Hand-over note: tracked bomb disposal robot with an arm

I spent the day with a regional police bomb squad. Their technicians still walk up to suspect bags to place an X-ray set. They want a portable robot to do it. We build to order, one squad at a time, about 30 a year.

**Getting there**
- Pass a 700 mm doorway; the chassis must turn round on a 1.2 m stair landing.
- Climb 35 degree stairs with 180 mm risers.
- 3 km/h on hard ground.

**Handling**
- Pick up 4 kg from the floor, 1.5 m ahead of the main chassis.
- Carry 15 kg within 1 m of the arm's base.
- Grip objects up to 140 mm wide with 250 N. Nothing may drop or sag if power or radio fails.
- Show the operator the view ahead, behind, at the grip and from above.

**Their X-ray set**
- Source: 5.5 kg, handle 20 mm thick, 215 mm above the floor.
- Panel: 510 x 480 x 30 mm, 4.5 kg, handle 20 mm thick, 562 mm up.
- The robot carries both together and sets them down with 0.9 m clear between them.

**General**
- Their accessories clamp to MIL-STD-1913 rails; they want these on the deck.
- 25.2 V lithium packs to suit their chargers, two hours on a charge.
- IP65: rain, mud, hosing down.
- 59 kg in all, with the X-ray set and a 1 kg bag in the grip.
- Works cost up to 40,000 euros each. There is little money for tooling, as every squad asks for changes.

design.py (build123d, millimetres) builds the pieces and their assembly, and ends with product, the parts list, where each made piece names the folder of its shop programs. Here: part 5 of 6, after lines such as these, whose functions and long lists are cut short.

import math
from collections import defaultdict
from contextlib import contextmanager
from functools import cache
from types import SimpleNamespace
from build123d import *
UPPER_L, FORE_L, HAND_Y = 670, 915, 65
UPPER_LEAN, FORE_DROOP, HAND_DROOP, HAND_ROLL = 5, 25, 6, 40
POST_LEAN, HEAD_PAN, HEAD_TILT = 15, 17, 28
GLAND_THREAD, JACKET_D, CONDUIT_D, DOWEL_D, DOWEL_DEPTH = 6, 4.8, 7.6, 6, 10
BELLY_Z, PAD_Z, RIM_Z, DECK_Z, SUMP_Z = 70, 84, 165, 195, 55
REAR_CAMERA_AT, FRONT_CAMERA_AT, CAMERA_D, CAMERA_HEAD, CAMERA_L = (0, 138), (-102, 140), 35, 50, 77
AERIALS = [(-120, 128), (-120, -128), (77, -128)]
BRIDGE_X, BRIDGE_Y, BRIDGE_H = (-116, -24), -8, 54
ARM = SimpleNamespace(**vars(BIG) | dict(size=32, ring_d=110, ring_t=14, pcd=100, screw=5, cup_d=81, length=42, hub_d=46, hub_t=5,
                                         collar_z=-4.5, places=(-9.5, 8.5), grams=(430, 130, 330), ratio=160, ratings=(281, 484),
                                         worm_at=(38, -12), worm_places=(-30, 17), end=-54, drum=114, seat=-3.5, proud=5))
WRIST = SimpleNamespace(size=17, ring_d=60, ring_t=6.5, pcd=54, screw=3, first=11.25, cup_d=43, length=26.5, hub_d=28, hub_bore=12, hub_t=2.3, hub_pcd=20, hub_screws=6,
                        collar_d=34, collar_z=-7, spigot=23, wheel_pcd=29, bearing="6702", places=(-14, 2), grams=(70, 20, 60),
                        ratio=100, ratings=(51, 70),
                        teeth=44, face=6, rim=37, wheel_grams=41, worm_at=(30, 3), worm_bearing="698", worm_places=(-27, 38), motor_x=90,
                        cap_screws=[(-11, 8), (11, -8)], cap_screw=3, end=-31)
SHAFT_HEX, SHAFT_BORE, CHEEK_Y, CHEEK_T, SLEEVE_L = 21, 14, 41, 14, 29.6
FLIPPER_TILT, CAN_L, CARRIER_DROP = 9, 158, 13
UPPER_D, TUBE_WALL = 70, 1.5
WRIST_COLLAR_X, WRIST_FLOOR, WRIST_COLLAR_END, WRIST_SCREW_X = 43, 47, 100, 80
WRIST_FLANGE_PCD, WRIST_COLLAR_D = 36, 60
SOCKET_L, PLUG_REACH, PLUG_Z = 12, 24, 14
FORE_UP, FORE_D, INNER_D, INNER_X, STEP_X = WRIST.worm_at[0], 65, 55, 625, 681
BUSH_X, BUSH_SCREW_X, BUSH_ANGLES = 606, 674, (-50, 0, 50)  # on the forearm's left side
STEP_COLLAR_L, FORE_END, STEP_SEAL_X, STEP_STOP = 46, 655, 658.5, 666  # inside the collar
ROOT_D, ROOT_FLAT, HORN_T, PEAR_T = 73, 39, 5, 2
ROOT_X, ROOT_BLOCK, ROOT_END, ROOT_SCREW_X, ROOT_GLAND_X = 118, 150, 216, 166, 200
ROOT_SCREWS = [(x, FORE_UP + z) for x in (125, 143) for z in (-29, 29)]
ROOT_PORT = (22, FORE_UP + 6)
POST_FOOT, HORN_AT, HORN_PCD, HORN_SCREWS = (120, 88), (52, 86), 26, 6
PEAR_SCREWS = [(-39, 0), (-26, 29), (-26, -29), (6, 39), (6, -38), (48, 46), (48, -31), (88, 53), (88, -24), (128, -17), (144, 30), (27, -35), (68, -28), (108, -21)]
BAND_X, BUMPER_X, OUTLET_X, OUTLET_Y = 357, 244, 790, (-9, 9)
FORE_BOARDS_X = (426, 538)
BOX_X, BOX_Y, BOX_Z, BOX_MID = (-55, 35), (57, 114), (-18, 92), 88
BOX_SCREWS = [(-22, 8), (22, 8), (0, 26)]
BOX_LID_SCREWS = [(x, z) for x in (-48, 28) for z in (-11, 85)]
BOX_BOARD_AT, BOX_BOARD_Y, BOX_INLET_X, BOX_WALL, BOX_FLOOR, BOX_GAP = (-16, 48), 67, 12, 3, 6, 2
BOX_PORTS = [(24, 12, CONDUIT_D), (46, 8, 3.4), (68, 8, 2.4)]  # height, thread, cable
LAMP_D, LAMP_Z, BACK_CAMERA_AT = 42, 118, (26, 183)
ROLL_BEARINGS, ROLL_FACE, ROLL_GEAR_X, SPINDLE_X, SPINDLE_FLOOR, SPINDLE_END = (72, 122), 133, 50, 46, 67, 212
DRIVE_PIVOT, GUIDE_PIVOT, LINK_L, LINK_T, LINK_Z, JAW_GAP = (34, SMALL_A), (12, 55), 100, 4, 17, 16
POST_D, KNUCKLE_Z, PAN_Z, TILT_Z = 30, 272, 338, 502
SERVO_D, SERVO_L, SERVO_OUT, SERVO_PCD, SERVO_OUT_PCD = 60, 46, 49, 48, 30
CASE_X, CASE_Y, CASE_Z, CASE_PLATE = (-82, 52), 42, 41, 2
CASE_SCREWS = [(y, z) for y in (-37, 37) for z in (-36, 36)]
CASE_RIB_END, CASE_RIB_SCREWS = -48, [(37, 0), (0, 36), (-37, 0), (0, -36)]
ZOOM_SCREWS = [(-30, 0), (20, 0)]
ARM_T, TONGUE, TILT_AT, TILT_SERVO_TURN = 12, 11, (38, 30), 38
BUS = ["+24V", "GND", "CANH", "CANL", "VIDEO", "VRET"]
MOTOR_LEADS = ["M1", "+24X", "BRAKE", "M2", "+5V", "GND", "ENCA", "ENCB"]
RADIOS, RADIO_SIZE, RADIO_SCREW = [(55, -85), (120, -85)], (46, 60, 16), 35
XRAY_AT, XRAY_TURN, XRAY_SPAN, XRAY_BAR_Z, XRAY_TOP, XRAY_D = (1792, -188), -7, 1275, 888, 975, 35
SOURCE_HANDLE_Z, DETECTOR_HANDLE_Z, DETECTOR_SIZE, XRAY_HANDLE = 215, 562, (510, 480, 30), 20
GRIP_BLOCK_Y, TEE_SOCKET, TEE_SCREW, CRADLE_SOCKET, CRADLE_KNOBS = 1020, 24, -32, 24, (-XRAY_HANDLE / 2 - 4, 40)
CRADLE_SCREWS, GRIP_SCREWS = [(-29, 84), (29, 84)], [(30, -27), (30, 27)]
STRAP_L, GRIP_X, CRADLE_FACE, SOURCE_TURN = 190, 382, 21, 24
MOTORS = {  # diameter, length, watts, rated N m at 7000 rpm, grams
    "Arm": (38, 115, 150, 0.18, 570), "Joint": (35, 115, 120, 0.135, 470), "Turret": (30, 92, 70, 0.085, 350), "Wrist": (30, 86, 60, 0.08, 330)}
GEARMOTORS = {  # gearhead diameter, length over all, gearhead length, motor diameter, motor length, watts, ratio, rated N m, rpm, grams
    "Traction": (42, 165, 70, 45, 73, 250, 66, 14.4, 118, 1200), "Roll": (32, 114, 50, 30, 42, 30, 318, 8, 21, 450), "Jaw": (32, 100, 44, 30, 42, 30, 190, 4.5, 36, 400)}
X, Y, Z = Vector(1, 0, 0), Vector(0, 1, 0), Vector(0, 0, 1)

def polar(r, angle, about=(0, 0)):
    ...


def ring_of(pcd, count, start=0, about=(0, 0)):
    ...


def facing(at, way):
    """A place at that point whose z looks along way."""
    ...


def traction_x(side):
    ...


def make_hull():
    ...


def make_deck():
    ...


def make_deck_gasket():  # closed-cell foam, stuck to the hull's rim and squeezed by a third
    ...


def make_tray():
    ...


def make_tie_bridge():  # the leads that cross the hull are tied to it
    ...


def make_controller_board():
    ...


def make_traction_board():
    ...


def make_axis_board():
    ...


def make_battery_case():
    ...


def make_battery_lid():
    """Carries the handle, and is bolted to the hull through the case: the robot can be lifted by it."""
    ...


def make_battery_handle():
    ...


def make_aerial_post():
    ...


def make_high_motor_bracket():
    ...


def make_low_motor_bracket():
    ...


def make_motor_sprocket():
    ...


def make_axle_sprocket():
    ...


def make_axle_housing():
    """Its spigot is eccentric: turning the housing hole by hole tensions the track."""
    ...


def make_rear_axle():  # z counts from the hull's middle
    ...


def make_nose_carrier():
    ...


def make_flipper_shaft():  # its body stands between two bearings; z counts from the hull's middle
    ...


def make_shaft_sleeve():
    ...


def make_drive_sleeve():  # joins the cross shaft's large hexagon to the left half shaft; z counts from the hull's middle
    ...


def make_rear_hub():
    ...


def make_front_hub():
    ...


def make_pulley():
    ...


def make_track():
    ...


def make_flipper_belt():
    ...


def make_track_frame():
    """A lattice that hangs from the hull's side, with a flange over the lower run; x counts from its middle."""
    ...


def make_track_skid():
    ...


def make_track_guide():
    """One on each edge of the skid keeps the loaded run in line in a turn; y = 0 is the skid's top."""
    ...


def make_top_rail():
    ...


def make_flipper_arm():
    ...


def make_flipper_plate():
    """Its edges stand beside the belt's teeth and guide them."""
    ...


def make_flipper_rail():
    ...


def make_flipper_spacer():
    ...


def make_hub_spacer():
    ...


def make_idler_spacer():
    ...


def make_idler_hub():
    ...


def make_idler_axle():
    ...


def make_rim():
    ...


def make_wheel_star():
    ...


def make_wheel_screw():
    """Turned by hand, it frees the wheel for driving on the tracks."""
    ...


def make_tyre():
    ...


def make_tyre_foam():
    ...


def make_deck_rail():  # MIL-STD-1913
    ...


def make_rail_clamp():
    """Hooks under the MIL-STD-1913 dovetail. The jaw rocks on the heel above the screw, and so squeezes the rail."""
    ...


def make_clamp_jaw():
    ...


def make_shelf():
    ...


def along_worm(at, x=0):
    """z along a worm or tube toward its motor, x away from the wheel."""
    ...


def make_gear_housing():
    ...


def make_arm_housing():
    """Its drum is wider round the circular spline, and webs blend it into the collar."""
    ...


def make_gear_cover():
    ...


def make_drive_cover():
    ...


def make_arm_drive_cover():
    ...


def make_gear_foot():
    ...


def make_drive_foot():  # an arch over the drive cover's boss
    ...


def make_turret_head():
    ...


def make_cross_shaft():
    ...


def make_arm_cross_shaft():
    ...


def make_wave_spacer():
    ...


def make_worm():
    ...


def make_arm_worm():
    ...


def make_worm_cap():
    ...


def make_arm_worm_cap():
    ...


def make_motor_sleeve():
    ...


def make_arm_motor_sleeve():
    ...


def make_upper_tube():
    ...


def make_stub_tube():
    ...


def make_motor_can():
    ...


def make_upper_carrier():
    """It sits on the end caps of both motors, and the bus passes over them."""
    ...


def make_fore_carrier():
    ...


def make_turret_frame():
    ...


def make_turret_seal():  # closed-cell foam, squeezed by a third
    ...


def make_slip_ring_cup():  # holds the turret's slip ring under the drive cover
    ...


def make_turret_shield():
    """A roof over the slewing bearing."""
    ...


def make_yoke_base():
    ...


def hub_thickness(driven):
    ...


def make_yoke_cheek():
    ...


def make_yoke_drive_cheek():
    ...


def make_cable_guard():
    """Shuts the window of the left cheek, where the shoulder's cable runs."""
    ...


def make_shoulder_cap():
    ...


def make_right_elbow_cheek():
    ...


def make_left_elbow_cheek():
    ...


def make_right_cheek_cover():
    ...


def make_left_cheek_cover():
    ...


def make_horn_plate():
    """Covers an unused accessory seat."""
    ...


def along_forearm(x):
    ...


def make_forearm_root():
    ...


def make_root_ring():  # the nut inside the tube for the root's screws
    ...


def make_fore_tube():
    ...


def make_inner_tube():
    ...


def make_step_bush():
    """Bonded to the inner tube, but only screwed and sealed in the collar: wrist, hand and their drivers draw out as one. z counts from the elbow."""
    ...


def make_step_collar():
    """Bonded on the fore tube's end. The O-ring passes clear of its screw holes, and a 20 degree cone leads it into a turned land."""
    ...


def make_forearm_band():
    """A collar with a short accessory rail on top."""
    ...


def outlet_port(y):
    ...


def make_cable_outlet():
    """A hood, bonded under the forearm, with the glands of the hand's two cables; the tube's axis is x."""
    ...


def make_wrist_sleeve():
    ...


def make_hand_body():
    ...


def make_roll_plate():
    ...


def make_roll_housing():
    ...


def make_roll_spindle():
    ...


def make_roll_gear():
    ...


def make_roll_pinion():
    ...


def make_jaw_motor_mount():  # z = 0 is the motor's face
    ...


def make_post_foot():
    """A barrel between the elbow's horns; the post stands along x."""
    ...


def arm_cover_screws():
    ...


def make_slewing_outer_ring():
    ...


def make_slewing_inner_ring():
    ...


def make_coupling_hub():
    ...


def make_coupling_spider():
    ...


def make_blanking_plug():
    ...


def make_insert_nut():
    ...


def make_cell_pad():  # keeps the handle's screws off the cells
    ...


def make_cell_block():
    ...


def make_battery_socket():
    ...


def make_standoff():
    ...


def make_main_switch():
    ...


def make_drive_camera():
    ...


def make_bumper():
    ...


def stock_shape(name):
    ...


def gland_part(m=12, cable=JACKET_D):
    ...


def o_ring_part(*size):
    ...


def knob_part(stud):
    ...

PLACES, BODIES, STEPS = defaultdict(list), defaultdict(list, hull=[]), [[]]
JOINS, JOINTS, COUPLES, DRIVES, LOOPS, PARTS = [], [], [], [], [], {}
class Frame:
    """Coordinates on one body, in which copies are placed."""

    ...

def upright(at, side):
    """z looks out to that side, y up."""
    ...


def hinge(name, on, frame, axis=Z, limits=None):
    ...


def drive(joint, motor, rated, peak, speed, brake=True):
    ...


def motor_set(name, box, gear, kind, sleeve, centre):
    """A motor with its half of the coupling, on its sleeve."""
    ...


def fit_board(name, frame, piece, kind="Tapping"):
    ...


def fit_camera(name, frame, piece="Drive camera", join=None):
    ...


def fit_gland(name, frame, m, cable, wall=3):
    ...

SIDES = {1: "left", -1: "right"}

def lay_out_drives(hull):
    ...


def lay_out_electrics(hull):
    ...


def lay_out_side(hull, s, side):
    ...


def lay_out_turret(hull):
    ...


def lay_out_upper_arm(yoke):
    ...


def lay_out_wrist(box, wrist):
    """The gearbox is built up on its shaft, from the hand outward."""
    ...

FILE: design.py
def lay_out_wrist_module(fore):
    """Inner tube, wrist, hand and their two drivers are wired on the bench. The two buses are plugged at the forearm's mouth, and it all slides in."""
    line, box = fore * along_forearm(0), fore * upright((FORE_L, 0, 0), 1)
    with line.group("wrist module", Z, STEP_X - FORE_BOARDS_X[0] + 80):
        step = line.put("Step bush")
        line.up(STEP_SEAL_X).put(o_ring_part(int(FORE_D - 2 * TUBE_WALL - 3), 2), -Z)
        inner = line.up(INNER_X).put("Inner tube", Z, 90, (step, "glue"))
        (fore * Pos(sum(FORE_BOARDS_X) / 2, 0, FORE_UP)).put("Fore carrier", -X, 20, (step, "glue"))
        for name, x in zip(("fore driver", "hand driver"), FORE_BOARDS_X):
            fit_board(name, fore * Pos(x, 0, FORE_UP - CARRIER_DROP), "Axis board")
        hood = fore * Pos(OUTLET_X, 0, FORE_UP)
        with hood.group("cable outlet", -Z, 30):
            hood.put("Cable outlet", join=(inner, "glue"))
            for k, y in enumerate(OUTLET_Y, 1):
                fit_gland(f"outlet gland {k}", hood * outlet_port(y), 12, JACKET_D)
        with line.group("wrist motor", Z, 170):
            motor = motor_set("wrist", box, WRIST, "Wrist", "Wrist sleeve", FORE_UP)
        with fore.group("wrist", X, 110):
            lay_out_wrist(box, (fore * Pos(FORE_L, 0, 0) * Rot(0, HAND_DROOP - FORE_DROOP, 0)).on("hand"))
        (box * along_worm((FORE_UP, 0), WRIST_SCREW_X)).radial_screws(4, 10, WRIST_COLLAR_D)
    line.up(BUSH_SCREW_X).radial_screws(4, 6, FORE_D + 4, BUSH_ANGLES)
    drive("wrist", motor, *WRIST.ratings, 25)


def lay_out_forearm(fore):
    PARTS["forearm"], line = fore, fore * along_forearm(0)
    post = fore * Pos(POST_FOOT[0], 0, POST_FOOT[1]) * Rot(0, POST_LEAN - FORE_DROOP, 0)
    (fore * facing((0, CHEEK_Y, 0), -Y)).put("Left elbow cheek", -Z, 30, (PARTS["elbow shaft"], "glue"))
    with fore.group("forearm", -Y, 140):
        outer = line.up(ROOT_BLOCK).put("Fore tube")
        line.up(ROOT_SCREW_X).put("Root ring", -Z, 30)
        fore.put("Forearm root", -X, 90)
        line.up(ROOT_SCREW_X).radial_screws(4, 10, ROOT_D)
        PARTS["root gland"] = (fore * facing((ROOT_X, *ROOT_PORT), -X)).put(gland_part(), Z, 10)
        PARTS["side gland"] = (fore * facing((ROOT_GLAND_X, ROOT_FLAT, FORE_UP), Y)).put(gland_part(12, CONDUIT_D), Z, 10)
        (fore * facing((BUMPER_X, 0, FORE_UP - FORE_D / 2), -Z)).put("Bumper", Z, 20, (outer, "snap"))
        line.up(BAND_X).put("Forearm band", Z, 360, (outer, "glue"))
        line.put("Step collar", Z, 60, (outer, "glue"))
    foot = (post * Plane((0, 0, 0), x_dir=Z, z_dir=-Y).location).put("Post foot", Z, 100)
    (fore * facing((0, -CHEEK_Y, 0), -Y)).put("Right elbow cheek", Z, 30)
    for s, side in SIDES.items():
        fore.screws("Cap", 6, 16, s * Y, s * (CHEEK_Y + CHEEK_T - 7), ROOT_SCREWS)
        fore.screws("Button", 4, 12, s * Y, s * (CHEEK_Y + HORN_T), ring_of(HORN_PCD, HORN_SCREWS, 0, POST_FOOT))
        (fore * facing((HORN_AT[0], s * (CHEEK_Y + HORN_T), HORN_AT[1]), s * Y)).put("Horn plate")
        fore.screws("Button", 4, 8, s * Y, s * (CHEEK_Y + HORN_T + 3), ring_of(HORN_PCD, HORN_SCREWS, 0, HORN_AT))
        (fore * facing((0, s * (CHEEK_Y + hub_thickness(s > 0)), 0), -Y)).put(f"{side.title()} cheek cover", -s * Z)
        fore.screws("Countersunk", 3, 8, s * Y, s * (CHEEK_Y + hub_thickness(s > 0) + PEAR_T), PEAR_SCREWS)
    lay_out_wrist_module(fore)

    PARTS["level"] = level = fore * Pos(0, ARM.proud, 0) * Rot(0, -FORE_DROOP, 0)
    case = level.put("Junction box", Y)
    level.screws("Button", 4, 16, Y, BOX_Y[0] + BOX_FLOOR, BOX_SCREWS)
    fit_board("junction", level * upright((BOX_BOARD_AT[0], BOX_BOARD_Y, BOX_BOARD_AT[1]), 1), "Junction board")
    fit_gland("box inlet", level * facing((BOX_INLET_X, BOX_MID, BOX_Z[0]), -Z), 12, CONDUIT_D)
    for k, (z, m, cable) in enumerate(BOX_PORTS):
        fit_gland(f"box gland {k + 1}", level * facing((BOX_X[1], BOX_MID, z), X), m, cable)
    PARTS["elbow lamp"] = (level * facing((-16, BOX_MID, LAMP_Z), -X)).put("Elbow lamp", Z, 110, (case, "glue"))
    fit_camera("elbow camera", level * facing((BACK_CAMERA_AT[0], BOX_MID, BACK_CAMERA_AT[1]), -X), "Elbow camera", (case, "glue"))
    lay_out_head(post, foot)
    (level * facing((0, BOX_Y[1] + BOX_GAP / 2, 0), -Y)).put("Junction gasket", -Z)
    (level * facing((0, BOX_Y[1] + 1.5, 0), -Y)).put("Junction lid", -Z)
    level.screws("Tapping", 2.9, 9.5, Y, BOX_Y[1] + 1.5, BOX_LID_SCREWS)


def lay_out_head(post, foot):
    sleeve = post.up(12).put("Post sleeve", Z, 40, (foot, "glue"))
    pole = post.up(18).put("Camera post", Z, 70, (sleeve, "glue"))
    post.up(KNUCKLE_Z).put("Post knuckle", Z, 70, (pole, "glue"))
    pan = (post * Rot(0, 0, HEAD_PAN)).on("head")
    arm, face = pan * Pos(*TILT_AT, TILT_Z), -CASE_Y - SERVO_OUT
    camera = (arm * Rot(0, HEAD_TILT, 0)).on("camera")
    with post.group("camera head"):
        post.up(KNUCKLE_Z).put("Head fork")
        pan_servo = post.up(PAN_Z).unit("Servo case", "Servo output", pan.up(PAN_Z))
        post.screws("Cap", 3, 12, -Z, PAN_Z - 6, ring_of(SERVO_PCD, 4))
        post.up(PAN_Z).put("Servo can", join=(pan_servo[0], "glue"))
        arm.put("Head arm")
        pan.screws("Button", 3, 20, Z, PAN_Z + SERVO_OUT + 14, ring_of(SERVO_OUT_PCD, 4, 45))
        seat = arm * facing((0, face, 0), Y) * Rot(0, 0, -TILT_SERVO_TURN)
        tilt_servo = seat.unit("Servo case", "Servo output", camera * facing((0, face, 0), Y))
        arm.screws("Cap", 3, 12, -Y, face - ARM_T + 5, ring_of(SERVO_PCD, 4, TILT_SERVO_TURN))
        seat.put("Servo can", join=(tilt_servo[0], "glue"))
        camera.put("Camera case", Y)
        camera.screws("Button", 3, 8, Y, 2 - CASE_Y, ring_of(SERVO_OUT_PCD, 4, 45), (90, 0, 0))
        PARTS["zoom camera"] = camera.put("Zoom camera", X, 110)
        camera.screws("Button", 3, 8, -Z, -CASE_Z, ZOOM_SCREWS)
        with camera.group("camera window", X, 20):
            plate = (camera * facing((CASE_X[1], 0, 0), X)).put("Camera front")
            (camera * facing((CASE_X[1], 0, 0), -X)).put("Zoom glass", Z, 20, (plate, "glue"))
        (camera * facing((CASE_X[0], 0, 0), -X)).put("Camera back")
        camera.screws("Button", 3, 8, -X, CASE_X[0] - CASE_PLATE, CASE_SCREWS + CASE_RIB_SCREWS)
        camera.screws("Button", 3, 8, X, CASE_X[1] + CASE_PLATE, CASE_SCREWS)
        (arm * facing((0, face - ARM_T, 0), -Y)).put("Head arm cover")
        arm.screws("Button", 3, 6, -Y, face - ARM_T - 1.5, arm_cover_screws())
    (post * facing((0, -TONGUE - 8, KNUCKLE_Z), -Y)).put(knob_part(40))  # slackened, it lets the head fold down; listed without a joint
    hinge("pan", "forearm", pan.up(PAN_Z), Z, (-170 - HEAD_PAN, 170 - HEAD_PAN))
    hinge("tilt", "head", camera, -Y, (HEAD_TILT - 90, HEAD_TILT + 90))
    for name, servo in (("pan", pan_servo), ("tilt", tilt_servo)):
        drive(name, servo, 2, 4, 45)
        PARTS[name + " output"] = servo[1]


def lay_out_xray_frame(floor):
    first = len(BODIES["hull"])
    near, far = floor, floor * Pos(0, XRAY_SPAN, 0)
    with floor.group("X-ray frame", X):
        aimed = near * Rot(0, 0, SOURCE_TURN)
        aimed.step([aimed.copy(piece) for piece in ("Xray source", "Source shoe", "Source battery", "Source radio")], None, 0)

        def leg(frame, unit, handle, piece, turn):
            cradle = frame.up(handle) * Rot(0, 0, turn)
            socket = cradle.put("Cradle", join=(unit + "-1", "clamp"))
            cradle.up(CRADLE_SOCKET).put(piece, Z, 90, (socket, "clamp"))
            frame.up(XRAY_TOP).put("Tube cap", Z, 20, (piece + "-1", "press"))
            for z in CRADLE_KNOBS:
                (cradle * facing((CRADLE_FACE, 0, z), X)).put(knob_part(45))
            cradle.screws("Cap", 5, 35, X, CRADLE_FACE, CRADLE_SCREWS)

        leg(near, "Xray source", SOURCE_HANDLE_Z, "Source leg", SOURCE_TURN)  # the legs are set for height in their clamps; listed without joints
        corner = near.up(XRAY_BAR_Z).put("Corner clamp", Z, 130, ("Source leg-1", "clamp"))
        (near * facing((11, TEE_SCREW, XRAY_BAR_Z), X) * Rot(0, 0, -95)).put("Clamping lever")
        bar = (near * facing((0, TEE_SOCKET, XRAY_BAR_Z), Y)).put("Frame bar", Z, 60, (corner, "glue"))
        block = near * facing((0, GRIP_BLOCK_Y, XRAY_BAR_Z), Y) * Rot(0, 0, 14)
        block.put("Grip block", Z, 280, (bar, "clamp"))
        block.screws("Cap", 5, 35, X, 24, GRIP_SCREWS)
        with far.group("detector side", Y, 70):
            far.put("Detector")
            leg(far, "Detector", DETECTOR_HANDLE_Z, "Detector leg", -90)
            top = far.up(XRAY_BAR_Z) * Rot(0, 0, 180)
            JOINS.append([top.put("Corner clamp", Z, 130, ("Detector leg-1", "clamp")), bar, "glue"])
            top.screws("Cap", 6, 20, X, 11, [(TEE_SCREW, 0)])
    return BODIES["hull"][first:]


def lay_out():
    hull = Frame("hull")
    hull.put("Hull")
    lay_out_drives(hull)
    lay_out_electrics(hull)
    wheels = [wheel for s, side in SIDES.items() for wheel in lay_out_side(hull, s, side)]
    lay_out_forearm(lay_out_upper_arm(lay_out_turret(hull)))
    grip = (PARTS["hand"] * Rot(HAND_ROLL, 0, 0)).point(GRIP_X, JAW_GAP / 2, 0)
    Frame("rucksack", Pos(*grip) * Pos(0, 0, -STRAP_L)).put("Rucksack", -Y)
    beside = lay_out_xray_frame(hull * Pos(*XRAY_AT) * Rot(0, 0, XRAY_TURN))
    return wheels, grip, beside


def as_tree(joints, body="hull"):
    return [k for j in joints if j["on"] == body for k in [j] + as_tree(joints, j["moves"])]


# ---------------------------------------------------------------- wiring; a number in a run is the free length to the next hold or end

COLOURS = ("red", "black", "yellow", "green", "white", "grey", "blue", "violet")
THIN, PAIR, PAIR_D = "AWG26 PTFE", "2x0.05 screened twisted pair, PTFE, flex", 1.8
# Outside the housings a bundle has a closed skin, on which its glands seal: an elastomer jacket, shrunk on and blocked with glue at both ends, or a conduit
JACKET, CONDUIT = "shrink", "conduit 5"


def frame_of(part):
    piece, k = PARTS[part].rsplit("-", 1)
    return Frame(None, PLACES[piece][int(k) - 1])


def via(frame, *points):
    return [frame.point(*p) for p in points]


def coil(frame, radius, start, stop, turns, first=0):
    """Spare length, wound about the frame's z."""
    count = round(6 * turns)
    return via(frame, *[(*polar(radius, first + 60 * k), start + (stop - start) * k / count) for k in range(count + 1)])


def plug(board, ref, **more):
    return {"board": PARTS[board], "ref": ref, "keyed": f"label {board} {ref}", **more}


def power_plug(board, ref, **more):
    return plug(board, ref, amps=8.5, **more)  # Micro-Fit 3.0 with high-current terminals, two poles loaded


def end(part, at, out, by="lead", row=Y, **more):
    frame = frame_of(part)
    return {"on": PARTS[part], "by": by, "at": frame.point(*at), "out": frame.way(out), "row": frame.way(row), **more}


def motor_end(joint, kind, off=(0, 0), **more):
    return end(joint + " motor", (*off, -(MOTORS | GEARMOTORS)[kind][1]), -Z, **more)


def angle_plug(name):
    poles, amps = {"arm": (6, 12), "deck": (8, 5)}[name]
    return end(name + " plug", (PLUG_REACH, 0, PLUG_Z), X, f"push-pull {poles}", on=PARTS[name + " socket"], drawn=PARTS[name + " plug"], amps=amps, mm2=0.6,
               keyed=name + " keyway", fitted_in_place=True, after=PARTS[name + " plug"])


def gripped(gland):
    return {"by": PARTS[gland], **breakout(frame_of(gland), (0, 0, 6), Z)}


def closed(gland):
    """A gland that is fitted after its harness is laid."""
    return {**gripped(gland), "after": PARTS[gland]}


def taped(copy, at, along=X, frame=Frame("hull")):
    return {"by": "tape", "on": PARTS.get(copy, copy), **breakout(frame, at, along)}


def on_motor(joint, radius, angle, z):
    return taped(joint + " motor", (*polar(radius, angle), z), Z, frame_of(joint + " motor"))


def breakout(frame, at, along):
    return {"at": frame.point(*at), "along": frame.way(along)}


def cores(nets, channel="", power=(), size="AWG20 PTFE", amps=4):
    """Net, size and current of each wire; power lists the pins that carry the load."""
    named = [f"{net}_{channel}" if channel and net[0] not in "+G" else net for net in nets]
    return [(net, f"{size if k in power else THIN} {COLOURS[k - 1]}", amps if k in power else 0.2) for k, net in enumerate(named, 1)]


def pairs(*nets):
    """CAN and video go on screened twisted pairs; each screen is grounded at its hull end only."""
    return [(net, PAIR, 0.05) for net in nets]


def motor_cores(channel, amps):
    return cores(MOTOR_LEADS, channel, (1, 4), "AWG18 PTFE" if amps > 3 else "AWG20 PTFE" if amps > 2 else "AWG24 PTFE", amps)


def bus_cores(supply="+24V", amps=7, video=BUS[4:]):
    return cores([supply, "GND"], "", (1, 2), "AWG20 PTFE" if amps > 0.9 else THIN, amps) + pairs(*BUS[2:4], *video)


def camera_cores(supply, name):
    return cores([supply, "GND"]) + pairs(name, name + "_RET")


def wires(a, b, conductors, without=()):
    """Single wires as lists, pairs as cables."""
    pins = [(str(k), *conductor) for k, conductor in enumerate(conductors, 1) if k not in without]
    paired = [[net, k, k, ("blue", "white")[int(k) % 2], amps] for k, net, size, amps in pins if size == PAIR]
    return ([[net, f"{a}.{k}", f"{b}.{k}", size, amps] for k, net, size, amps in pins if size != PAIR]
            + [{"kind": PAIR, "d": PAIR_D, "from": a, "to": b, "cores": list(two)} for two in zip(paired[::2], paired[1::2])])


def harness(name, after, ends, holds, runs, conductors):
    return {"name": name, "after": PARTS.get(after, after), "ends": ends, "holds": holds, "runs": runs,
            "wires": [c for c in conductors if isinstance(c, list)], "cables": [c for c in conductors if isinstance(c, dict)]}


def covered(cover, *run):
    return {"via": list(run), "cover": cover}


def link(name, after, conductors, start, *way, cover="twisted"):
    """A harness without branches; a word in its way is the cover of that run alone."""
    holds, runs = {}, [covered(cover, "a")]
    for item in way[:-1]:
        if isinstance(item, str):
            runs[-1]["cover"] = item
        elif isinstance(item, dict):
            holds[key := f"hold{len(runs)}"] = item
            runs[-1]["via"].append(key)
            runs.append(covered(cover, key))
        else:
            runs[-1]["via"].append(item)
    runs[-1]["via"].append("b")
    return harness(name, after, {"a": start, "b": way[-1]}, holds, runs, wires("a", "b", conductors))


def hull_wiring():
    laid, hull = "@electronics", Frame("hull")
    heavy = lambda nets, amps, channel="": cores(nets, channel, (1, 2), "AWG12 silicone" if amps > 15 else "AWG16 silicone", amps)
    small, track = [net for net in MOTOR_LEADS if net[0] != "M"], round(GEARMOTORS["Traction"][4] / 24, 1)
    tied = lambda x, above: {"tie": "Tie bridge-1", **breakout(hull, (x, BRIDGE_Y, PAD_Z + BRIDGE_H + above), Y)}
    looms = [
        link("Left battery", laid, heavy(["BAT1", "GND"], 2 * track), end("left socket", (0, 0, -14), -Z, row=X), 120, [-96, 112, 130], [-82, 100, 150], [-96, 92, 156],
             plug("controller", "J1")),
        link("Right battery", laid, heavy(["BAT2", "GND"], 12), end("right socket", (0, 0, -14), -Z, row=X), 175, [8, -84, 146], [-46, -42, 152], tied(-62, 3), 112,
             [-92, 56, 138], plug("controller", "J2")),
        link("Main switch", laid, cores(["VKEY", "VSW"], "", (1, 2), amps=1.5), end("switch", (0, 0, -24), -Z), 105, [-270, -60, 138],
             taped("left drive motor", (traction_x(1), -40, 139.9)), 66, taped("right drive motor", (traction_x(-1), -30, 142.1)),
             135, [-135, -10, 140], [-115, 40, 132], plug("controller", "J3")),
        link("Rear camera", laid, camera_cores("VSW", "REAR"), end("rear camera", (0, 0, -CAMERA_L), -Z), 100, [-219, 15, 128],
             taped("right drive motor", (traction_x(-1), 30, 142.1)), 90, [-125, 30, 126], plug("controller", "J10")),
        link("Front camera", laid, camera_cores("VSW", "FRONT"), end("front camera", (0, 0, -CAMERA_L), -Z), 150, [220, -80, 118], taped("Tray-1", (160, -46, 87.1), -X),
             80, taped("flippers motor", (97, -27.2, 112.3), -X), 135, [52, -22, 130], [32, 22, 124], plug("controller", "J11")),
        link("Traction supply", laid, heavy(["+24T>+24V", "GND"], 2 * track), plug("controller", "J4"), 165, [-8, 84, 150], tied(-71, 4.4), 42, plug("traction", "J1")),
        link("Traction bus", laid, pairs("CANH", "CANL") + cores(["GND"]), plug("controller", "J7"), 75, [-44, -10, 118], plug("traction", "J2")),
        link("Left motor", laid, heavy(["M1", "M2"], track, "A"), motor_end("left drive", "Traction", (7, 0)), 83, [-207, -122, 161], taped("Hull-1", (-172, -139.5, 154)),
             135, [-128, -105, 148], [-107, -66, 135], plug("traction", "J3")),
        link("Left encoder", laid, cores(small, "A"), motor_end("left drive", "Traction", (-6, 0)), 94, [-215, -120, 153], taped("Hull-1", (-172, -141.1, 140)), 125,
             [-130, -114, 132], [-96, -88, 118], plug("traction", "J5")),
        link("Right motor", laid, heavy(["M1", "M2"], track, "B"), motor_end("right drive", "Traction", (7, 0)), 190, [-150, 110, 124], [-132, 88, 148], tied(-80, 3), 125,
             [-66, -48, 156], [-24, -58, 138], plug("traction", "J4")),
        link("Right encoder", laid, cores(small, "B"), motor_end("right drive", "Traction", (-6, 0)), 185, [-170, 108, 128], [-146, 78, 150], tied(-98, 1.4), 135,
             [-75, -58, 136], [-34, -78, 120], plug("traction", "J6")),
        link("Hull bus", laid, bus_cores("+24H>+24V"), power_plug("controller", "J5"), 100, [40, 80, 132], [74, 98, 132], power_plug("hull driver", "J1")),
        link("Data radio", laid, cores(["+12V", "GND", "TX", "RX"]), plug("controller", "J8"), 120, [-6, 0, 118], [36, -52, 126],
             end("data radio", (-12, 22, RADIO_SIZE[2]), Z, "JST GH 4", X)),
        link("Video radio", laid, cores(["+12V", "GND"]) + pairs(*BUS[4:]), plug("controller", "J9"), 140, [8, -4, 118], [24, -40, 100], taped("Tray-1", (72, -46, 87.1)), 85,
             [98, -44, 122], end("video radio", (-12, 22, RADIO_SIZE[2]), Z, "JST GH 4", X)),
        link("Flipper motor", laid, motor_cores("A", 5), motor_end("flippers", "Joint"), 130, [44, 4, 112], [44, 44, 128], [52, 76, 128], plug("hull driver", "J3")),
        # The slack lets the turret lift until its plug is above the deck
        link("Arm feed", laid, bus_cores("+24A"), power_plug("controller", "J6"), 110, [34, 44, 138], [62, 0, 132], on_motor("flippers", 19.9, 0, -88), 150,
             [126, -30, 140], [104, -52, 152], [90, -20, 160], end("turret ring", (-11, 0, -14), -X, "Micro-Fit 2x3", amps=8.5, after="@turret drive"), cover="braid"),
        link("Turret feed", laid, motor_cores("B", 3), plug("hull driver", "J4"), 110, [136, 70, 130], taped("Tray-1", (92, 47, 87.9)), 170, [50, 36, 120], [-20, 34, 152],
             tied(-44, 2.2), 115, [-38, -46, 164], [-66, -46, 164], end("deck socket", (0, 0, -SOCKET_L), -Z, pitch=1.5), cover="braid")]
    ways = [[-112, 120, 176], [-80, 60, 176], [10, -40, 172], [40, -84, 150]], [[-112, -124, 160], [-40, -108, 150], [30, -104, 150]], [[84, -126, 160], [110, -112, 150]]
    for k, (radio, at, way, length) in enumerate(zip(("data", "data", "video"), ((-10, -4), (-10, -20), (12, -18)), ways, (420, 320, 205)), 1):
        ends = {"a": end(f"aerial {k}", (0, 0, -12), -Z), "b": end(radio + " radio", (*at, RADIO_SIZE[2]), Z, "SMA", fitted_in_place=True)}
        looms.append(harness(f"Aerial {k}", laid, ends, {}, [["a", length, [*AERIALS[k - 1], 185], *way, "b"]], [{"kind": "coax RG178", "d": 1.8, "from": "a", "to": "b"}]))
    return looms


def turret_wiring():
    return [link("Turret motor", "turret motor", motor_cores("B", 3), motor_end("turret", "Turret", (5, -7), by="solder", pitch=1.5), 30, closed("can gland"),
                 JACKET, 120, [-126, 12, 222], angle_plug("deck")),
            link("Turret rotor", "turret rotor", bus_cores(), end("turret rotor", (0, 0, 20), Z, pitch=1.5), 136, *coil(frame_of("turret rotor"), 4.5, 36, 112, 2),
                 end("arm socket", (0, 0, -SOCKET_L), -Z, "solder", pitch=1.5))]


def upper_arm_wiring():
    board, fore, laid = frame_of("upper driver"), PARTS["forearm"], "@elbow motor"
    looms = [link(f"{joint.title()} motor", laid, motor_cores(channel, MOTORS["Arm"][2] // 24), motor_end(joint, "Arm", (8, -4)), 82, board.point(60 * s, 0, 34),
                  power_plug("upper driver", ref)) for joint, s, channel, ref in (("shoulder", -1, "A", "J3"), ("elbow", 1, "B", "J4"))]
    along = lambda s, hold: [165, *via(board, (32 * s, 14, 36), (118 * s, 9, 33)), hold, 132, board.point(238 * s, 26.5, 22)]
    in_module = {"after": PARTS["hand driver"]}
    return looms + [
        # With its gland slackened, the loop at the shoulder feeds in as motors and board are drawn out of the elbow's end
        link("Shoulder bus", laid, bus_cores(), power_plug("upper driver", "J1"), *along(-1, on_motor("shoulder", 21.5, 20, -72)), closed("shoulder gland"),
             JACKET, 345, [97, 27, 420], [147, 27, 381], [205, 26, 385], [232, 24, 356], angle_plug("arm"), cover="sleeve"),
        # The coils in the forearm let the wrist module come out with its two buses plugged
        link("Elbow bus", laid, bus_cores(amps=5), plug("upper driver", "J2"), *along(1, on_motor("elbow", 20, -50, -72)), closed("elbow gland"),
             JACKET, 350, *via(fore, (-72, 27, 10), (-35, 26, 68), (40, 24, 56)), closed("root gland"),
             590, *coil(fore * along_forearm(0), 17, 150, 330, 5), {**on_carrier(0, 14, 21), **in_module}, 65, fore.point(398, 15, 50),
             plug("fore driver", "J1", fitted_in_place=True, **in_module), cover="sleeve")]


def on_carrier(ring, y, z):
    return taped("Fore carrier-1", ((sum(FORE_BOARDS_X) - BUSH_X + 4, BUSH_X - 4)[ring], y, FORE_UP + z), X, PARTS["forearm"])

def forearm_wiring():
    fore, hand, laid = PARTS["forearm"], PARTS["hand"], PARTS["hand driver"]
    level, in_hand = PARTS["level"], {"after": "@gripper camera"}
    under_motor = lambda s: via(fore, (660, 8 * s, 22), (720, 7 * s, 10), (772, 6 * s, 9), (792, 7 * s, 2))
    return [
        link("Driver bus", laid, bus_cores(amps=4), plug("fore driver", "J2"), 108, *via(fore, (458, 16, 50), (506, 16, 50)), plug("hand driver", "J1")),
        link("Wrist motor", "@wrist motor", motor_cores("B", 2.5), plug("fore driver", "J4"), 150, *via(fore, (486, -12, 50), (540, -16, 48)), on_carrier(1, -13, 19), 145,
             fore.point(680, -6, 42), motor_end("wrist", "Wrist")),
        link("Roll motor", laid, cores(MOTOR_LEADS, "A", (1, 4), amps=1.5), plug("hand driver", "J3"), 125, fore.point(512, -3, 52), on_carrier(1, -4, 22.5), 235, *under_motor(-1),
             closed("outlet gland 1"), JACKET, 260, *via(fore, (835, 0, -75), (872, 32, -122)), closed("hand gland 1"), 92, hand.point(-42, -8, 0),
             end("wrist roll motor", (0, -14.5, -102), -Y, "solder", Z, pitch=2, **in_hand), cover="sleeve"),
        harness("Gripper", laid, {"jaws": plug("hand driver", "J4"), "video": plug("hand driver", "J5"), "light": plug("hand driver", "J6"),
                                  "ring": end("slip ring", (0, 0, -26), -Z, "solder", **in_hand),
                                  "camera": end("gripper camera", (0, 0, -10), -Z, "solder"), "lamp": end("gripper lamp", (0, 0, -13), -Z, "solder")},
                {"y": taped("Step bush-1", (621, 5, 52), X, fore), "outlet": closed("outlet gland 2"), "gland": closed("hand gland 2"),
                 "hood": breakout(hand, (34, 8, 72), Vector(1, 0, 1).normalized())},
                [["jaws", 46, "y"], ["video", 66, fore.point(584, -14, 42), "y"], ["light", 62, fore.point(584, 15, 42), "y"],
                 covered("sleeve", "y", 218, *under_motor(1), "outlet"), covered(JACKET, "outlet", 270, *via(fore, (848, 18, -80), (892, 42, -124)), "gland"),
                 ["gland", 55, hand.point(-4, -7, -5), "ring"],
                 covered("sleeve", "gland", 150, *via(hand, (-10, -4, 4), (-2, 18, 16), (14, 22, 34), (18, 15, 47), (18, 13, 57)), "hood"),
                 ["hood", 45, "camera"], ["hood", 27, "lamp"]],
                wires("jaws", "ring", motor_cores("B", 1.5), without=(2, 3)) + wires("video", "camera", camera_cores("+24X", "CAM"))
                + wires("light", "lamp", cores(["+24X", "LAMP"]))),
        # These leads reach 45 mm out of the spindle's mouth, where they are soldered; they coil up behind the motor
        link("Jaw motor", "@roll motor", [c for k, c in enumerate(motor_cores("B", 1.5), 1) if k not in (2, 3)], end("slip ring rotor", (0, 0, 20), Z, pitch=1),
             200, hand.point(SPINDLE_FLOOR, 0, 0), *coil(hand * facing((0, 0, 0), X), 13, 72, 80, 2), motor_end("jaws", "Jaw", (4, 4), by="solder", pitch=2)),
        link("Junction bus", "side gland", bus_cores(amps=1), plug("hand driver", "J2", after=laid), 205, *via(fore, (534, 9, 53), (450, 4, 55)),
             {**on_carrier(0, 0, 25.5), "after": laid}, 530, *coil(fore * along_forearm(0), 24, 330, 222, 2.67, 90), fore.point(203, 14, 31), gripped("side gland"),
             CONDUIT, 135, *via(fore, (204, 76, 42), (220, 62, 66), (231, 40, 54)), taped("Fore tube-1", (232, FORE_D / 2 + 3.3, FORE_UP), -Z, fore),
             CONDUIT, 320, [404, 40, 980], [358, 48, 950], [275, 66, 990], closed("box inlet"), 75, level.point(0, 98, 16),
             plug("junction", "J1", fitted_in_place=True, after=PARTS["box inlet"]), cover="sleeve")]


def camera_wiring():
    level, fork, arm, camera = PARTS["level"], frame_of("pan motor"), frame_of("pan output"), frame_of("zoom camera")
    laid, head, way = "elbow camera", bus_cores("+24F", 0.8, ["ZOOM", "ZOOM_RET"]), TILT_AT[1] - CASE_Y - SERVO_OUT - 7
    junction = lambda ref: plug("junction", ref, fitted_in_place=True)
    return [
        link("Elbow lamp", laid, cores(["+24F", "LAMP"]), junction("J4"), 75, level.point(-8, 92, 58), gripped("box gland 3"), 115, level.point(104, 88, 92),
             end("elbow lamp", (0, 0, -96), -Z), cover=JACKET),
        link("Elbow camera", laid, camera_cores("+24F", "CAM"), junction("J3"), 80, level.point(0, 100, 56), gripped("box gland 2"), 210,
             *via(level, (98, 80, 76), (124, 80, 155)), end("elbow camera", (0, 0, -CAMERA_L), -Z), cover=JACKET),
        link("Camera post", "@camera head", head, junction("J2"), 110, *via(level, (-22, 100, 52), (8, 96, 30)), gripped("box gland 1"), CONDUIT, 120,
             level.point(70, 104, 56), taped("Junction box-1", (72, 115.3, 118), Vector(0.3, 0, 1).normalized(), level),
             CONDUIT, 360, *via(fork, (-50, 0, -42), (-12, 0, -26)), end("pan motor", (0, 0, 0), -Z), cover="sleeve"),
        link("Tilt servo", "tilt motor", head, end("pan output", (0, 0, SERVO_OUT), Z, row=X), 197,
             *via(arm, (0, -10, 56.5), (0, way + 8, 56.5), (3, way, 68), (33.5, way - 1, 152)), end("tilt motor", (0, 0, 0), -Z, "solder", pitch=1.5)),
        link("Zoom camera", "zoom camera", head, end("tilt output", (0, 0, SERVO_OUT), Z), 110, *via(camera, (-10, -31, 0), (-48, -30, 0), (-66, -14, 0)),
             end("zoom camera", (-45, 0, 0), -X, "JST GH 6"))]


def harnesses():
    return hull_wiring() + turret_wiring() + upper_arm_wiring() + forearm_wiring() + camera_wiring()


if __name__ == "__main__":
    wheels, grip, beside = lay_out()
    assembly = Compound(children=[
        *[place * make_hull() for place in PLACES["Hull"]],  # Hull
        *[place * make_gear_housing() for place in PLACES["Gear housing"]],  # Gear housing
        *[place * stock_shape("Bearing 688 outer") for place in PLACES["Bearing 688 outer"]],  # Bearing 688 outer
        *[place * stock_shape("Bearing 688 inner") for place in PLACES["Bearing 688 inner"]],  # Bearing 688 inner
        *[place * make_cross_shaft() for place in PLACES["Cross shaft"]],  # Cross shaft
        *[place * stock_shape("Bearing 6808 outer") for place in PLACES["Bearing 6808 outer"]],  # Bearing 6808 outer
        *[place * stock_shape("Bearing 6808 inner") for place in PLACES["Bearing 6808 inner"]],  # Bearing 6808 inner
        *[place * stock_shape("Friction shim 25") for place in PLACES["Friction shim 25"]],  # Friction shim 25
        *[place * stock_shape("Flexspline 25x100") for place in PLACES["Flexspline 25x100"]],  # Flexspline 25x100
        *[place * stock_shape("Cap screw M4x12 high-tensile") for place in PLACES["Cap screw M4x12 high-tensile"]],  # Cap screw M4x12 high-tensile
        *[place * stock_shape("Circlip 25") for place in PLACES["Circlip 25"]],  # Circlip 25
        *[place * make_wave_spacer() for place in PLACES["Wave spacer"]],  # Wave spacer
        *[place * stock_shape("Circular spline 25x100") for place in PLACES["Circular spline 25x100"]],  # Circular spline 25x100
        *[place * stock_shape("Wave generator 25x100") for place in PLACES["Wave generator 25x100"]],  # Wave generator 25x100
        *[place * stock_shape("Bearing 6705 outer") for place in PLACES["Bearing 6705 outer"]],  # Bearing 6705 outer
        *[place * stock_shape("Bearing 6705 inner") for place in PLACES["Bearing 6705 inner"]],  # Bearing 6705 inner
        *[place * stock_shape("Worm wheel 64") for place in PLACES["Worm wheel 64"]],  # Worm wheel 64
        *[place * stock_shape("Cap screw M3x8") for place in PLACES["Cap screw M3x8"]],  # Cap screw M3x8
        *[place * make_drive_cover() for place in PLACES["Drive cover"]],  # Drive cover
        *[place * stock_shape("Shaft seal 40x50") for place in PLACES["Shaft seal 40x50"]],  # Shaft seal 40x50
        *[place * stock_shape("O-ring 82x2") for place in PLACES["O-ring 82x2"]],  # O-ring 82x2
        *[place * stock_shape("Cap screw M4x45 high-tensile") for place in PLACES["Cap screw M4x45 high-tensile"]],  # Cap screw M4x45 high-tensile
        *[place * make_drive_foot() for place in PLACES["Drive foot"]],  # Drive foot
        *[place * stock_shape("Cap screw M4x55 high-tensile") for place in PLACES["Cap screw M4x55 high-tensile"]],  # Cap screw M4x55 high-tensile
        *[place * make_gear_foot() for place in PLACES["Gear foot"]],  # Gear foot
        *[place * stock_shape("Bearing 6905 outer") for place in PLACES["Bearing 6905 outer"]],  # Bearing 6905 outer
        *[place * stock_shape("Bearing 6905 inner") for place in PLACES["Bearing 6905 inner"]],  # Bearing 6905 inner
        *[place * stock_shape("Shaft seal 25x35") for place in PLACES["Shaft seal 25x35"]],  # Shaft seal 25x35
        *[place * stock_shape("Cap screw M4x10") for place in PLACES["Cap screw M4x10"]],  # Cap screw M4x10
        *[place * make_worm() for place in PLACES["Worm"]],  # Worm
        *[place * make_worm_cap() for place in PLACES["Worm cap"]],  # Worm cap
        *[place * stock_shape("Cap screw M4x12") for place in PLACES["Cap screw M4x12"]],  # Cap screw M4x12
        *[place * make_coupling_hub() for place in PLACES["Coupling hub"]],  # Coupling hub
        *[place * stock_shape("Set screw M3x4") for place in PLACES["Set screw M3x4"]],  # Set screw M3x4
        *[place * make_coupling_spider() for place in PLACES["Coupling spider"]],  # Coupling spider
        *[place * stock_shape("Joint motor") for place in PLACES["Joint motor"]],  # Joint motor
        *[place * stock_shape("Joint motor shaft") for place in PLACES["Joint motor shaft"]],  # Joint motor shaft
        *[place * make_motor_sleeve() for place in PLACES["Motor sleeve"]],  # Motor sleeve
        *[place * stock_shape("Cap screw M3x10") for place in PLACES["Cap screw M3x10"]],  # Cap screw M3x10
        *[place * make_stub_tube() for place in PLACES["Stub tube"]],  # Stub tube
        *[place * stock_shape("Button screw M5x10") for place in PLACES["Button screw M5x10"]],  # Button screw M5x10
        *[place * make_drive_sleeve() for place in PLACES["Drive sleeve"]],  # Drive sleeve
        *[place * make_shaft_sleeve() for place in PLACES["Shaft sleeve"]],  # Shaft sleeve
        *[place * make_flipper_shaft() for place in PLACES["Flipper shaft"]],  # Flipper shaft
        *[place * make_nose_carrier() for place in PLACES["Nose carrier"]],  # Nose carrier
        *[place * stock_shape("O-ring 48x1.5") for place in PLACES["O-ring 48x1.5"]],  # O-ring 48x1.5
        *[place * stock_shape("Countersunk screw M4x8") for place in PLACES["Countersunk screw M4x8"]],  # Countersunk screw M4x8
        *[place * stock_shape("Cap screw M5x20") for place in PLACES["Cap screw M5x20"]],  # Cap screw M5x20
        *[place * make_rear_axle() for place in PLACES["Rear axle"]],  # Rear axle
        *[place * stock_shape("Bearing 6004 outer") for place in PLACES["Bearing 6004 outer"]],  # Bearing 6004 outer
        *[place * stock_shape("Bearing 6004 inner") for place in PLACES["Bearing 6004 inner"]],  # Bearing 6004 inner
        *[place * make_axle_housing() for place in PLACES["Axle housing"]],  # Axle housing
        *[place * stock_shape("Shaft seal 25x42") for place in PLACES["Shaft seal 25x42"]],  # Shaft seal 25x42
        *[place * stock_shape("Key 6x12") for place in PLACES["Key 6x12"]],  # Key 6x12
        *[place * stock_shape("Key 6x20") for place in PLACES["Key 6x20"]],  # Key 6x20
        *[place * stock_shape("Cap screw M4x20") for place in PLACES["Cap screw M4x20"]],  # Cap screw M4x20
        *[place * make_axle_sprocket() for place in PLACES["Axle sprocket"]],  # Axle sprocket
        *[place * stock_shape("Circlip 20") for place in PLACES["Circlip 20"]],  # Circlip 20
        *[place * make_high_motor_bracket() for place in PLACES["High motor bracket"]],  # High motor bracket
        *[place * stock_shape("Traction motor") for place in PLACES["Traction motor"]],  # Traction motor
        *[place * stock_shape("Traction motor shaft") for place in PLACES["Traction motor shaft"]],  # Traction motor shaft
        *[place * stock_shape("Countersunk screw M4x12") for place in PLACES["Countersunk screw M4x12"]],  # Countersunk screw M4x12
        *[place * stock_shape("Key 4x20") for place in PLACES["Key 4x20"]],  # Key 4x20
        *[place * make_motor_sprocket() for place in PLACES["Motor sprocket"]],  # Motor sprocket
        *[place * stock_shape("Bearing 6803 outer") for place in PLACES["Bearing 6803 outer"]],  # Bearing 6803 outer
        *[place * stock_shape("Bearing 6803 inner") for place in PLACES["Bearing 6803 inner"]],  # Bearing 6803 inner
        *[place * stock_shape("Cap screw M5x16") for place in PLACES["Cap screw M5x16"]],  # Cap screw M5x16
        *[place * stock_shape("Chain 34") for place in PLACES["Chain 34"]],  # Chain 34
        *[place * make_low_motor_bracket() for place in PLACES["Low motor bracket"]],  # Low motor bracket
        *[place * stock_shape("Chain 42") for place in PLACES["Chain 42"]],  # Chain 42
        *[place * make_battery_socket() for place in PLACES["Battery socket"]],  # Battery socket
        *[place * stock_shape("Lock nut M20") for place in PLACES["Lock nut M20"]],  # Lock nut M20
        *[place * make_drive_camera() for place in PLACES["Drive camera"]],  # Drive camera
        *[place * stock_shape("Camera glass") for place in PLACES["Camera glass"]],  # Camera glass
        *[place * stock_shape("Lock nut M35") for place in PLACES["Lock nut M35"]],  # Lock nut M35
        *[place * make_main_switch() for place in PLACES["Main switch"]],  # Main switch
        *[place * stock_shape("Lock nut M16") for place in PLACES["Lock nut M16"]],  # Lock nut M16
        *[place * make_tray() for place in PLACES["Tray"]],  # Tray
        *[place * make_standoff() for place in PLACES["Standoff"]],  # Standoff
        *[place * make_tie_bridge() for place in PLACES["Tie bridge"]],  # Tie bridge
        *[place * stock_shape("Tapping screw 2.9x9.5") for place in PLACES["Tapping screw 2.9x9.5"]],  # Tapping screw 2.9x9.5
        *[place * make_controller_board() for place in PLACES["Controller board"]],  # Controller board
        *[place * stock_shape("Cap screw M3x6") for place in PLACES["Cap screw M3x6"]],  # Cap screw M3x6
        *[place * make_traction_board() for place in PLACES["Traction board"]],  # Traction board
        *[place * make_axis_board() for place in PLACES["Axis board"]],  # Axis board
        *[place * stock_shape("Data radio") for place in PLACES["Data radio"]],  # Data radio
        *[place * stock_shape("Video radio") for place in PLACES["Video radio"]],  # Video radio
        *[place * stock_shape("Cap screw M4x8") for place in PLACES["Cap screw M4x8"]],  # Cap screw M4x8
        *[place * make_deck_gasket() for place in PLACES["Deck gasket"]],  # Deck gasket
        *[place * make_deck() for place in PLACES["Deck"]],  # Deck
        *[place * make_aerial_post() for place in PLACES["Aerial post"]],  # Aerial post
        *[place * stock_shape("O-ring 10x1.5") for place in PLACES["O-ring 10x1.5"]],  # O-ring 10x1.5
        *[place * stock_shape("Post washer") for place in PLACES["Post washer"]],  # Post washer
        *[place * stock_shape("Lock nut M12") for place in PLACES["Lock nut M12"]],  # Lock nut M12
        *[place * stock_shape("Long aerial") for place in PLACES["Long aerial"]],  # Long aerial
        *[place * stock_shape("Short aerial") for place in PLACES["Short aerial"]],  # Short aerial
        *[place * stock_shape("Deck socket") for place in PLACES["Deck socket"]],  # Deck socket
        *[place * make_turret_seal() for place in PLACES["Turret seal"]],  # Turret seal
        *[place * make_deck_rail() for place in PLACES["Deck rail"]],  # Deck rail
        *[place * make_track_frame() for place in PLACES["Track frame"]],  # Track frame
        *[place * make_track_skid() for place in PLACES["Track skid"]],  # Track skid
        *[place * stock_shape("Countersunk screw M4x16") for place in PLACES["Countersunk screw M4x16"]],  # Countersunk screw M4x16
        *[place * make_insert_nut() for place in PLACES["Insert nut"]],  # Insert nut
        *[place * make_track_guide() for place in PLACES["Track guide"]],  # Track guide
        *[place * stock_shape("Tapping screw 2.9x13") for place in PLACES["Tapping screw 2.9x13"]],  # Tapping screw 2.9x13
        *[place * make_top_rail() for place in PLACES["Top rail"]],  # Top rail
        *[place * stock_shape("Button screw M5x12") for place in PLACES["Button screw M5x12"]],  # Button screw M5x12
        *[place * make_battery_case() for place in PLACES["Battery case"]],  # Battery case
        *[place * make_cell_block() for place in PLACES["Cell block"]],  # Cell block
        *[place * make_cell_pad() for place in PLACES["Cell pad"]],  # Cell pad
        *[place * make_battery_lid() for place in PLACES["Battery lid"]],  # Battery lid
        *[place * stock_shape("Handle washer") for place in PLACES["Handle washer"]],  # Handle washer
        *[place * make_battery_handle() for place in PLACES["Battery handle"]],  # Battery handle
        *[place * stock_shape("Button screw M3x10") for place in PLACES["Button screw M3x10"]],  # Button screw M3x10
        *[place * stock_shape("Cap screw M5x55") for place in PLACES["Cap screw M5x55"]],  # Cap screw M5x55
        *[place * make_front_hub() for place in PLACES["Front hub"]],  # Front hub
        *[place * stock_shape("Bearing 6804 outer") for place in PLACES["Bearing 6804 outer"]],  # Bearing 6804 outer
        *[place * stock_shape("Bearing 6804 inner") for place in PLACES["Bearing 6804 inner"]],  # Bearing 6804 inner
        *[place * make_pulley() for place in PLACES["Pulley"]],  # Pulley
        *[place * stock_shape("Button screw M4x12") for place in PLACES["Button screw M4x12"]],  # Button screw M4x12
        *[place * make_rear_hub() for place in PLACES["Rear hub"]],  # Rear hub
        *[place * make_track() for place in PLACES["Track"]],  # Track
        *[place * stock_shape("Track cords") for place in PLACES["Track cords"]],  # Track cords
        *[place * make_idler_hub() for place in PLACES["Idler hub"]],  # Idler hub
        *[place * stock_shape("Bearing 6901 outer") for place in PLACES["Bearing 6901 outer"]],  # Bearing 6901 outer
        *[place * stock_shape("Bearing 6901 inner") for place in PLACES["Bearing 6901 inner"]],  # Bearing 6901 inner
        *[place * make_idler_axle() for place in PLACES["Idler axle"]],  # Idler axle
        *[place * make_idler_spacer() for place in PLACES["Idler spacer"]],  # Idler spacer
        *[place * make_flipper_belt() for place in PLACES["Flipper belt"]],  # Flipper belt
        *[place * stock_shape("Flipper cords") for place in PLACES["Flipper cords"]],  # Flipper cords
        *[place * make_flipper_plate() for place in PLACES["Flipper plate"]],  # Flipper plate
        *[place * make_hub_spacer() for place in PLACES["Hub spacer"]],  # Hub spacer
        *[place * make_flipper_arm() for place in PLACES["Flipper arm"]],  # Flipper arm
        *[place * make_flipper_spacer() for place in PLACES["Flipper spacer"]],  # Flipper spacer
        *[place * make_flipper_rail() for place in PLACES["Flipper rail"]],  # Flipper rail
        *[place * stock_shape("Button screw M6x45") for place in PLACES["Button screw M6x45"]],  # Button screw M6x45
        *[place * stock_shape("Button screw M4x40") for place in PLACES["Button screw M4x40"]],  # Button screw M4x40
        *[place * stock_shape("Button screw M6x10") for place in PLACES["Button screw M6x10"]],  # Button screw M6x10
        *[place * stock_shape("End washer") for place in PLACES["End washer"]],  # End washer
        *[place * stock_shape("Cap screw M6x12") for place in PLACES["Cap screw M6x12"]],  # Cap screw M6x12
        *[place * make_rim() for place in PLACES["Rim"]],  # Rim
        *[place * make_wheel_star() for place in PLACES["Wheel star"]],  # Wheel star
        *[place * stock_shape("Button screw M4x8") for place in PLACES["Button screw M4x8"]],  # Button screw M4x8
        *[place * make_tyre() for place in PLACES["Tyre"]],  # Tyre
        *[place * make_tyre_foam() for place in PLACES["Tyre foam"]],  # Tyre foam
        *[place * stock_shape("O-ring 36x2") for place in PLACES["O-ring 36x2"]],  # O-ring 36x2
        *[place * make_wheel_screw() for place in PLACES["Wheel screw"]],  # Wheel screw
        *[place * make_rail_clamp() for place in PLACES["Rail clamp"]],  # Rail clamp
        *[place * make_clamp_jaw() for place in PLACES["Clamp jaw"]],  # Clamp jaw
        *[place * make_shelf() for place in PLACES["Shelf"]],  # Shelf
        *[place * make_turret_head() for place in PLACES["Turret head"]],  # Turret head
        *[place * make_slip_ring_cup() for place in PLACES["Slip ring cup"]],  # Slip ring cup
        *[place * stock_shape("Turret slip ring") for place in PLACES["Turret slip ring"]],  # Turret slip ring
        *[place * stock_shape("Turret slip ring rotor") for place in PLACES["Turret slip ring rotor"]],  # Turret slip ring rotor
        *[place * make_slewing_outer_ring() for place in PLACES["Slewing outer ring"]],  # Slewing outer ring
        *[place * make_slewing_inner_ring() for place in PLACES["Slewing inner ring"]],  # Slewing inner ring
        *[place * stock_shape("Cap screw M4x30") for place in PLACES["Cap screw M4x30"]],  # Cap screw M4x30
        *[place * stock_shape("O-ring 95x3") for place in PLACES["O-ring 95x3"]],  # O-ring 95x3
        *[place * stock_shape("Turret motor") for place in PLACES["Turret motor"]],  # Turret motor
        *[place * stock_shape("Turret motor shaft") for place in PLACES["Turret motor shaft"]],  # Turret motor shaft
        *[place * make_motor_can() for place in PLACES["Motor can"]],  # Motor can
        *[place * stock_shape("Gland M12x5") for place in PLACES["Gland M12x5"]],  # Gland M12x5
        *[place * make_turret_frame() for place in PLACES["Turret frame"]],  # Turret frame
        *[place * stock_shape("Dowel 6x16") for place in PLACES["Dowel 6x16"]],  # Dowel 6x16
        *[place * stock_shape("Button screw M5x16") for place in PLACES["Button screw M5x16"]],  # Button screw M5x16
        *[place * make_yoke_base() for place in PLACES["Yoke base"]],  # Yoke base
        *[place * make_turret_shield() for place in PLACES["Turret shield"]],  # Turret shield
        *[place * stock_shape("Cap screw M4x25 high-tensile") for place in PLACES["Cap screw M4x25 high-tensile"]],  # Cap screw M4x25 high-tensile
        *[place * stock_shape("Arm socket") for place in PLACES["Arm socket"]],  # Arm socket
        *[place * stock_shape("Deck plug") for place in PLACES["Deck plug"]],  # Deck plug
        *[place * make_yoke_cheek() for place in PLACES["Yoke cheek"]],  # Yoke cheek
        *[place * stock_shape("Dowel 6x24") for place in PLACES["Dowel 6x24"]],  # Dowel 6x24
        *[place * stock_shape("Cap screw M8x16") for place in PLACES["Cap screw M8x16"]],  # Cap screw M8x16
        *[place * make_shoulder_cap() for place in PLACES["Shoulder cap"]],  # Shoulder cap
        *[place * stock_shape("Cap screw M3x12") for place in PLACES["Cap screw M3x12"]],  # Cap screw M3x12
        *[place * make_cable_guard() for place in PLACES["Cable guard"]],  # Cable guard
        *[place * make_upper_carrier() for place in PLACES["Upper carrier"]],  # Upper carrier
        *[place * stock_shape("Arm motor") for place in PLACES["Arm motor"]],  # Arm motor
        *[place * stock_shape("Arm motor shaft") for place in PLACES["Arm motor shaft"]],  # Arm motor shaft
        *[place * make_arm_motor_sleeve() for place in PLACES["Arm motor sleeve"]],  # Arm motor sleeve
        *[place * make_upper_tube() for place in PLACES["Upper tube"]],  # Upper tube
        *[place * make_arm_housing() for place in PLACES["Arm housing"]],  # Arm housing
        *[place * make_arm_cross_shaft() for place in PLACES["Arm cross shaft"]],  # Arm cross shaft
        *[place * stock_shape("Friction shim 32") for place in PLACES["Friction shim 32"]],  # Friction shim 32
        *[place * stock_shape("Flexspline 32x160") for place in PLACES["Flexspline 32x160"]],  # Flexspline 32x160
        *[place * stock_shape("Circular spline 32x160") for place in PLACES["Circular spline 32x160"]],  # Circular spline 32x160
        *[place * stock_shape("Wave generator 32x160") for place in PLACES["Wave generator 32x160"]],  # Wave generator 32x160
        *[place * make_arm_drive_cover() for place in PLACES["Arm drive cover"]],  # Arm drive cover
        *[place * stock_shape("O-ring 107x2") for place in PLACES["O-ring 107x2"]],  # O-ring 107x2
        *[place * stock_shape("Cap screw M5x50 high-tensile") for place in PLACES["Cap screw M5x50 high-tensile"]],  # Cap screw M5x50 high-tensile
        *[place * make_gear_cover() for place in PLACES["Gear cover"]],  # Gear cover
        *[place * make_arm_worm() for place in PLACES["Arm worm"]],  # Arm worm
        *[place * make_arm_worm_cap() for place in PLACES["Arm worm cap"]],  # Arm worm cap
        *[place * make_blanking_plug() for place in PLACES["Blanking plug"]],  # Blanking plug
        *[place * stock_shape("Arm plug") for place in PLACES["Arm plug"]],  # Arm plug
        *[place * make_yoke_drive_cheek() for place in PLACES["Yoke drive cheek"]],  # Yoke drive cheek
        *[place * make_left_elbow_cheek() for place in PLACES["Left elbow cheek"]],  # Left elbow cheek
        *[place * make_fore_tube() for place in PLACES["Fore tube"]],  # Fore tube
        *[place * make_root_ring() for place in PLACES["Root ring"]],  # Root ring
        *[place * make_forearm_root() for place in PLACES["Forearm root"]],  # Forearm root
        *[place * stock_shape("Button screw M4x10") for place in PLACES["Button screw M4x10"]],  # Button screw M4x10
        *[place * stock_shape("Gland M12x8") for place in PLACES["Gland M12x8"]],  # Gland M12x8
        *[place * make_bumper() for place in PLACES["Bumper"]],  # Bumper
        *[place * make_forearm_band() for place in PLACES["Forearm band"]],  # Forearm band
        *[place * make_step_collar() for place in PLACES["Step collar"]],  # Step collar
        *[place * make_post_foot() for place in PLACES["Post foot"]],  # Post foot
        *[place * make_right_elbow_cheek() for place in PLACES["Right elbow cheek"]],  # Right elbow cheek
        *[place * stock_shape("Cap screw M6x16") for place in PLACES["Cap screw M6x16"]],  # Cap screw M6x16
        *[place * make_horn_plate() for place in PLACES["Horn plate"]],  # Horn plate
        *[place * make_left_cheek_cover() for place in PLACES["Left cheek cover"]],  # Left cheek cover
        *[place * stock_shape("Countersunk screw M3x8") for place in PLACES["Countersunk screw M3x8"]],  # Countersunk screw M3x8
        *[place * make_right_cheek_cover() for place in PLACES["Right cheek cover"]],  # Right cheek cover
        *[place * make_step_bush() for place in PLACES["Step bush"]],  # Step bush
        *[place * stock_shape("O-ring 59x2") for place in PLACES["O-ring 59x2"]],  # O-ring 59x2
        *[place * make_inner_tube() for place in PLACES["Inner tube"]],  # Inner tube
        *[place * make_fore_carrier() for place in PLACES["Fore carrier"]],  # Fore carrier
        *[place * make_cable_outlet() for place in PLACES["Cable outlet"]],  # Cable outlet
        *[place * stock_shape("Wrist motor") for place in PLACES["Wrist motor"]],  # Wrist motor
        *[place * stock_shape("Wrist motor shaft") for place in PLACES["Wrist motor shaft"]],  # Wrist motor shaft
        *[place * make_wrist_sleeve() for place in PLACES["Wrist sleeve"]],  # Wrist sleeve
        *[place * make_roll_housing() for place in PLACES["Roll housing"]],  # Roll housing
        *[place * make_roll_spindle() for place in PLACES["Roll spindle"]],  # Roll spindle
        *[place * stock_shape("Shaft seal 42x52") for place in PLACES["Shaft seal 42x52"]],  # Shaft seal 42x52
        *[place * stock_shape("Circlip 40") for place in PLACES["Circlip 40"]],  # Circlip 40
        *[place * make_roll_gear() for place in PLACES["Roll gear"]],  # Roll gear
        *[place * make_roll_plate() for place in PLACES["Roll plate"]],  # Roll plate
        *[place * stock_shape("Roll motor") for place in PLACES["Roll motor"]],  # Roll motor
        *[place * stock_shape("Roll motor shaft") for place in PLACES["Roll motor shaft"]],  # Roll motor shaft
        *[place * stock_shape("Key 2x14") for place in PLACES["Key 2x14"]],  # Key 2x14
        *[place * make_roll_pinion() for place in PLACES["Roll pinion"]],  # Roll pinion
        *[place * stock_shape("Slip ring") for place in PLACES["Slip ring"]],  # Slip ring
        *[place * stock_shape("Slip ring rotor") for place in PLACES["Slip ring rotor"]],  # Slip ring rotor
        *[place * stock_shape("Dowel 4x12") for place in PLACES["Dowel 4x12"]],  # Dowel 4x12
        *[place * make_hand_body() for place in PLACES["Hand body"]],  # Hand body
        *[place * stock_shape("Cap screw M3x40") for place in PLACES["Cap screw M3x40"]],  # Cap screw M3x40
        *[place * make_jaw_motor_mount() for place in PLACES["Jaw motor mount"]],  # Jaw motor mount
        *[place * stock_shape("Jaw motor") for place in PLACES["Jaw motor"]],  # Jaw motor
        *[place * stock_shape("Jaw motor shaft") for place in PLACES["Jaw motor shaft"]],  # Jaw motor shaft
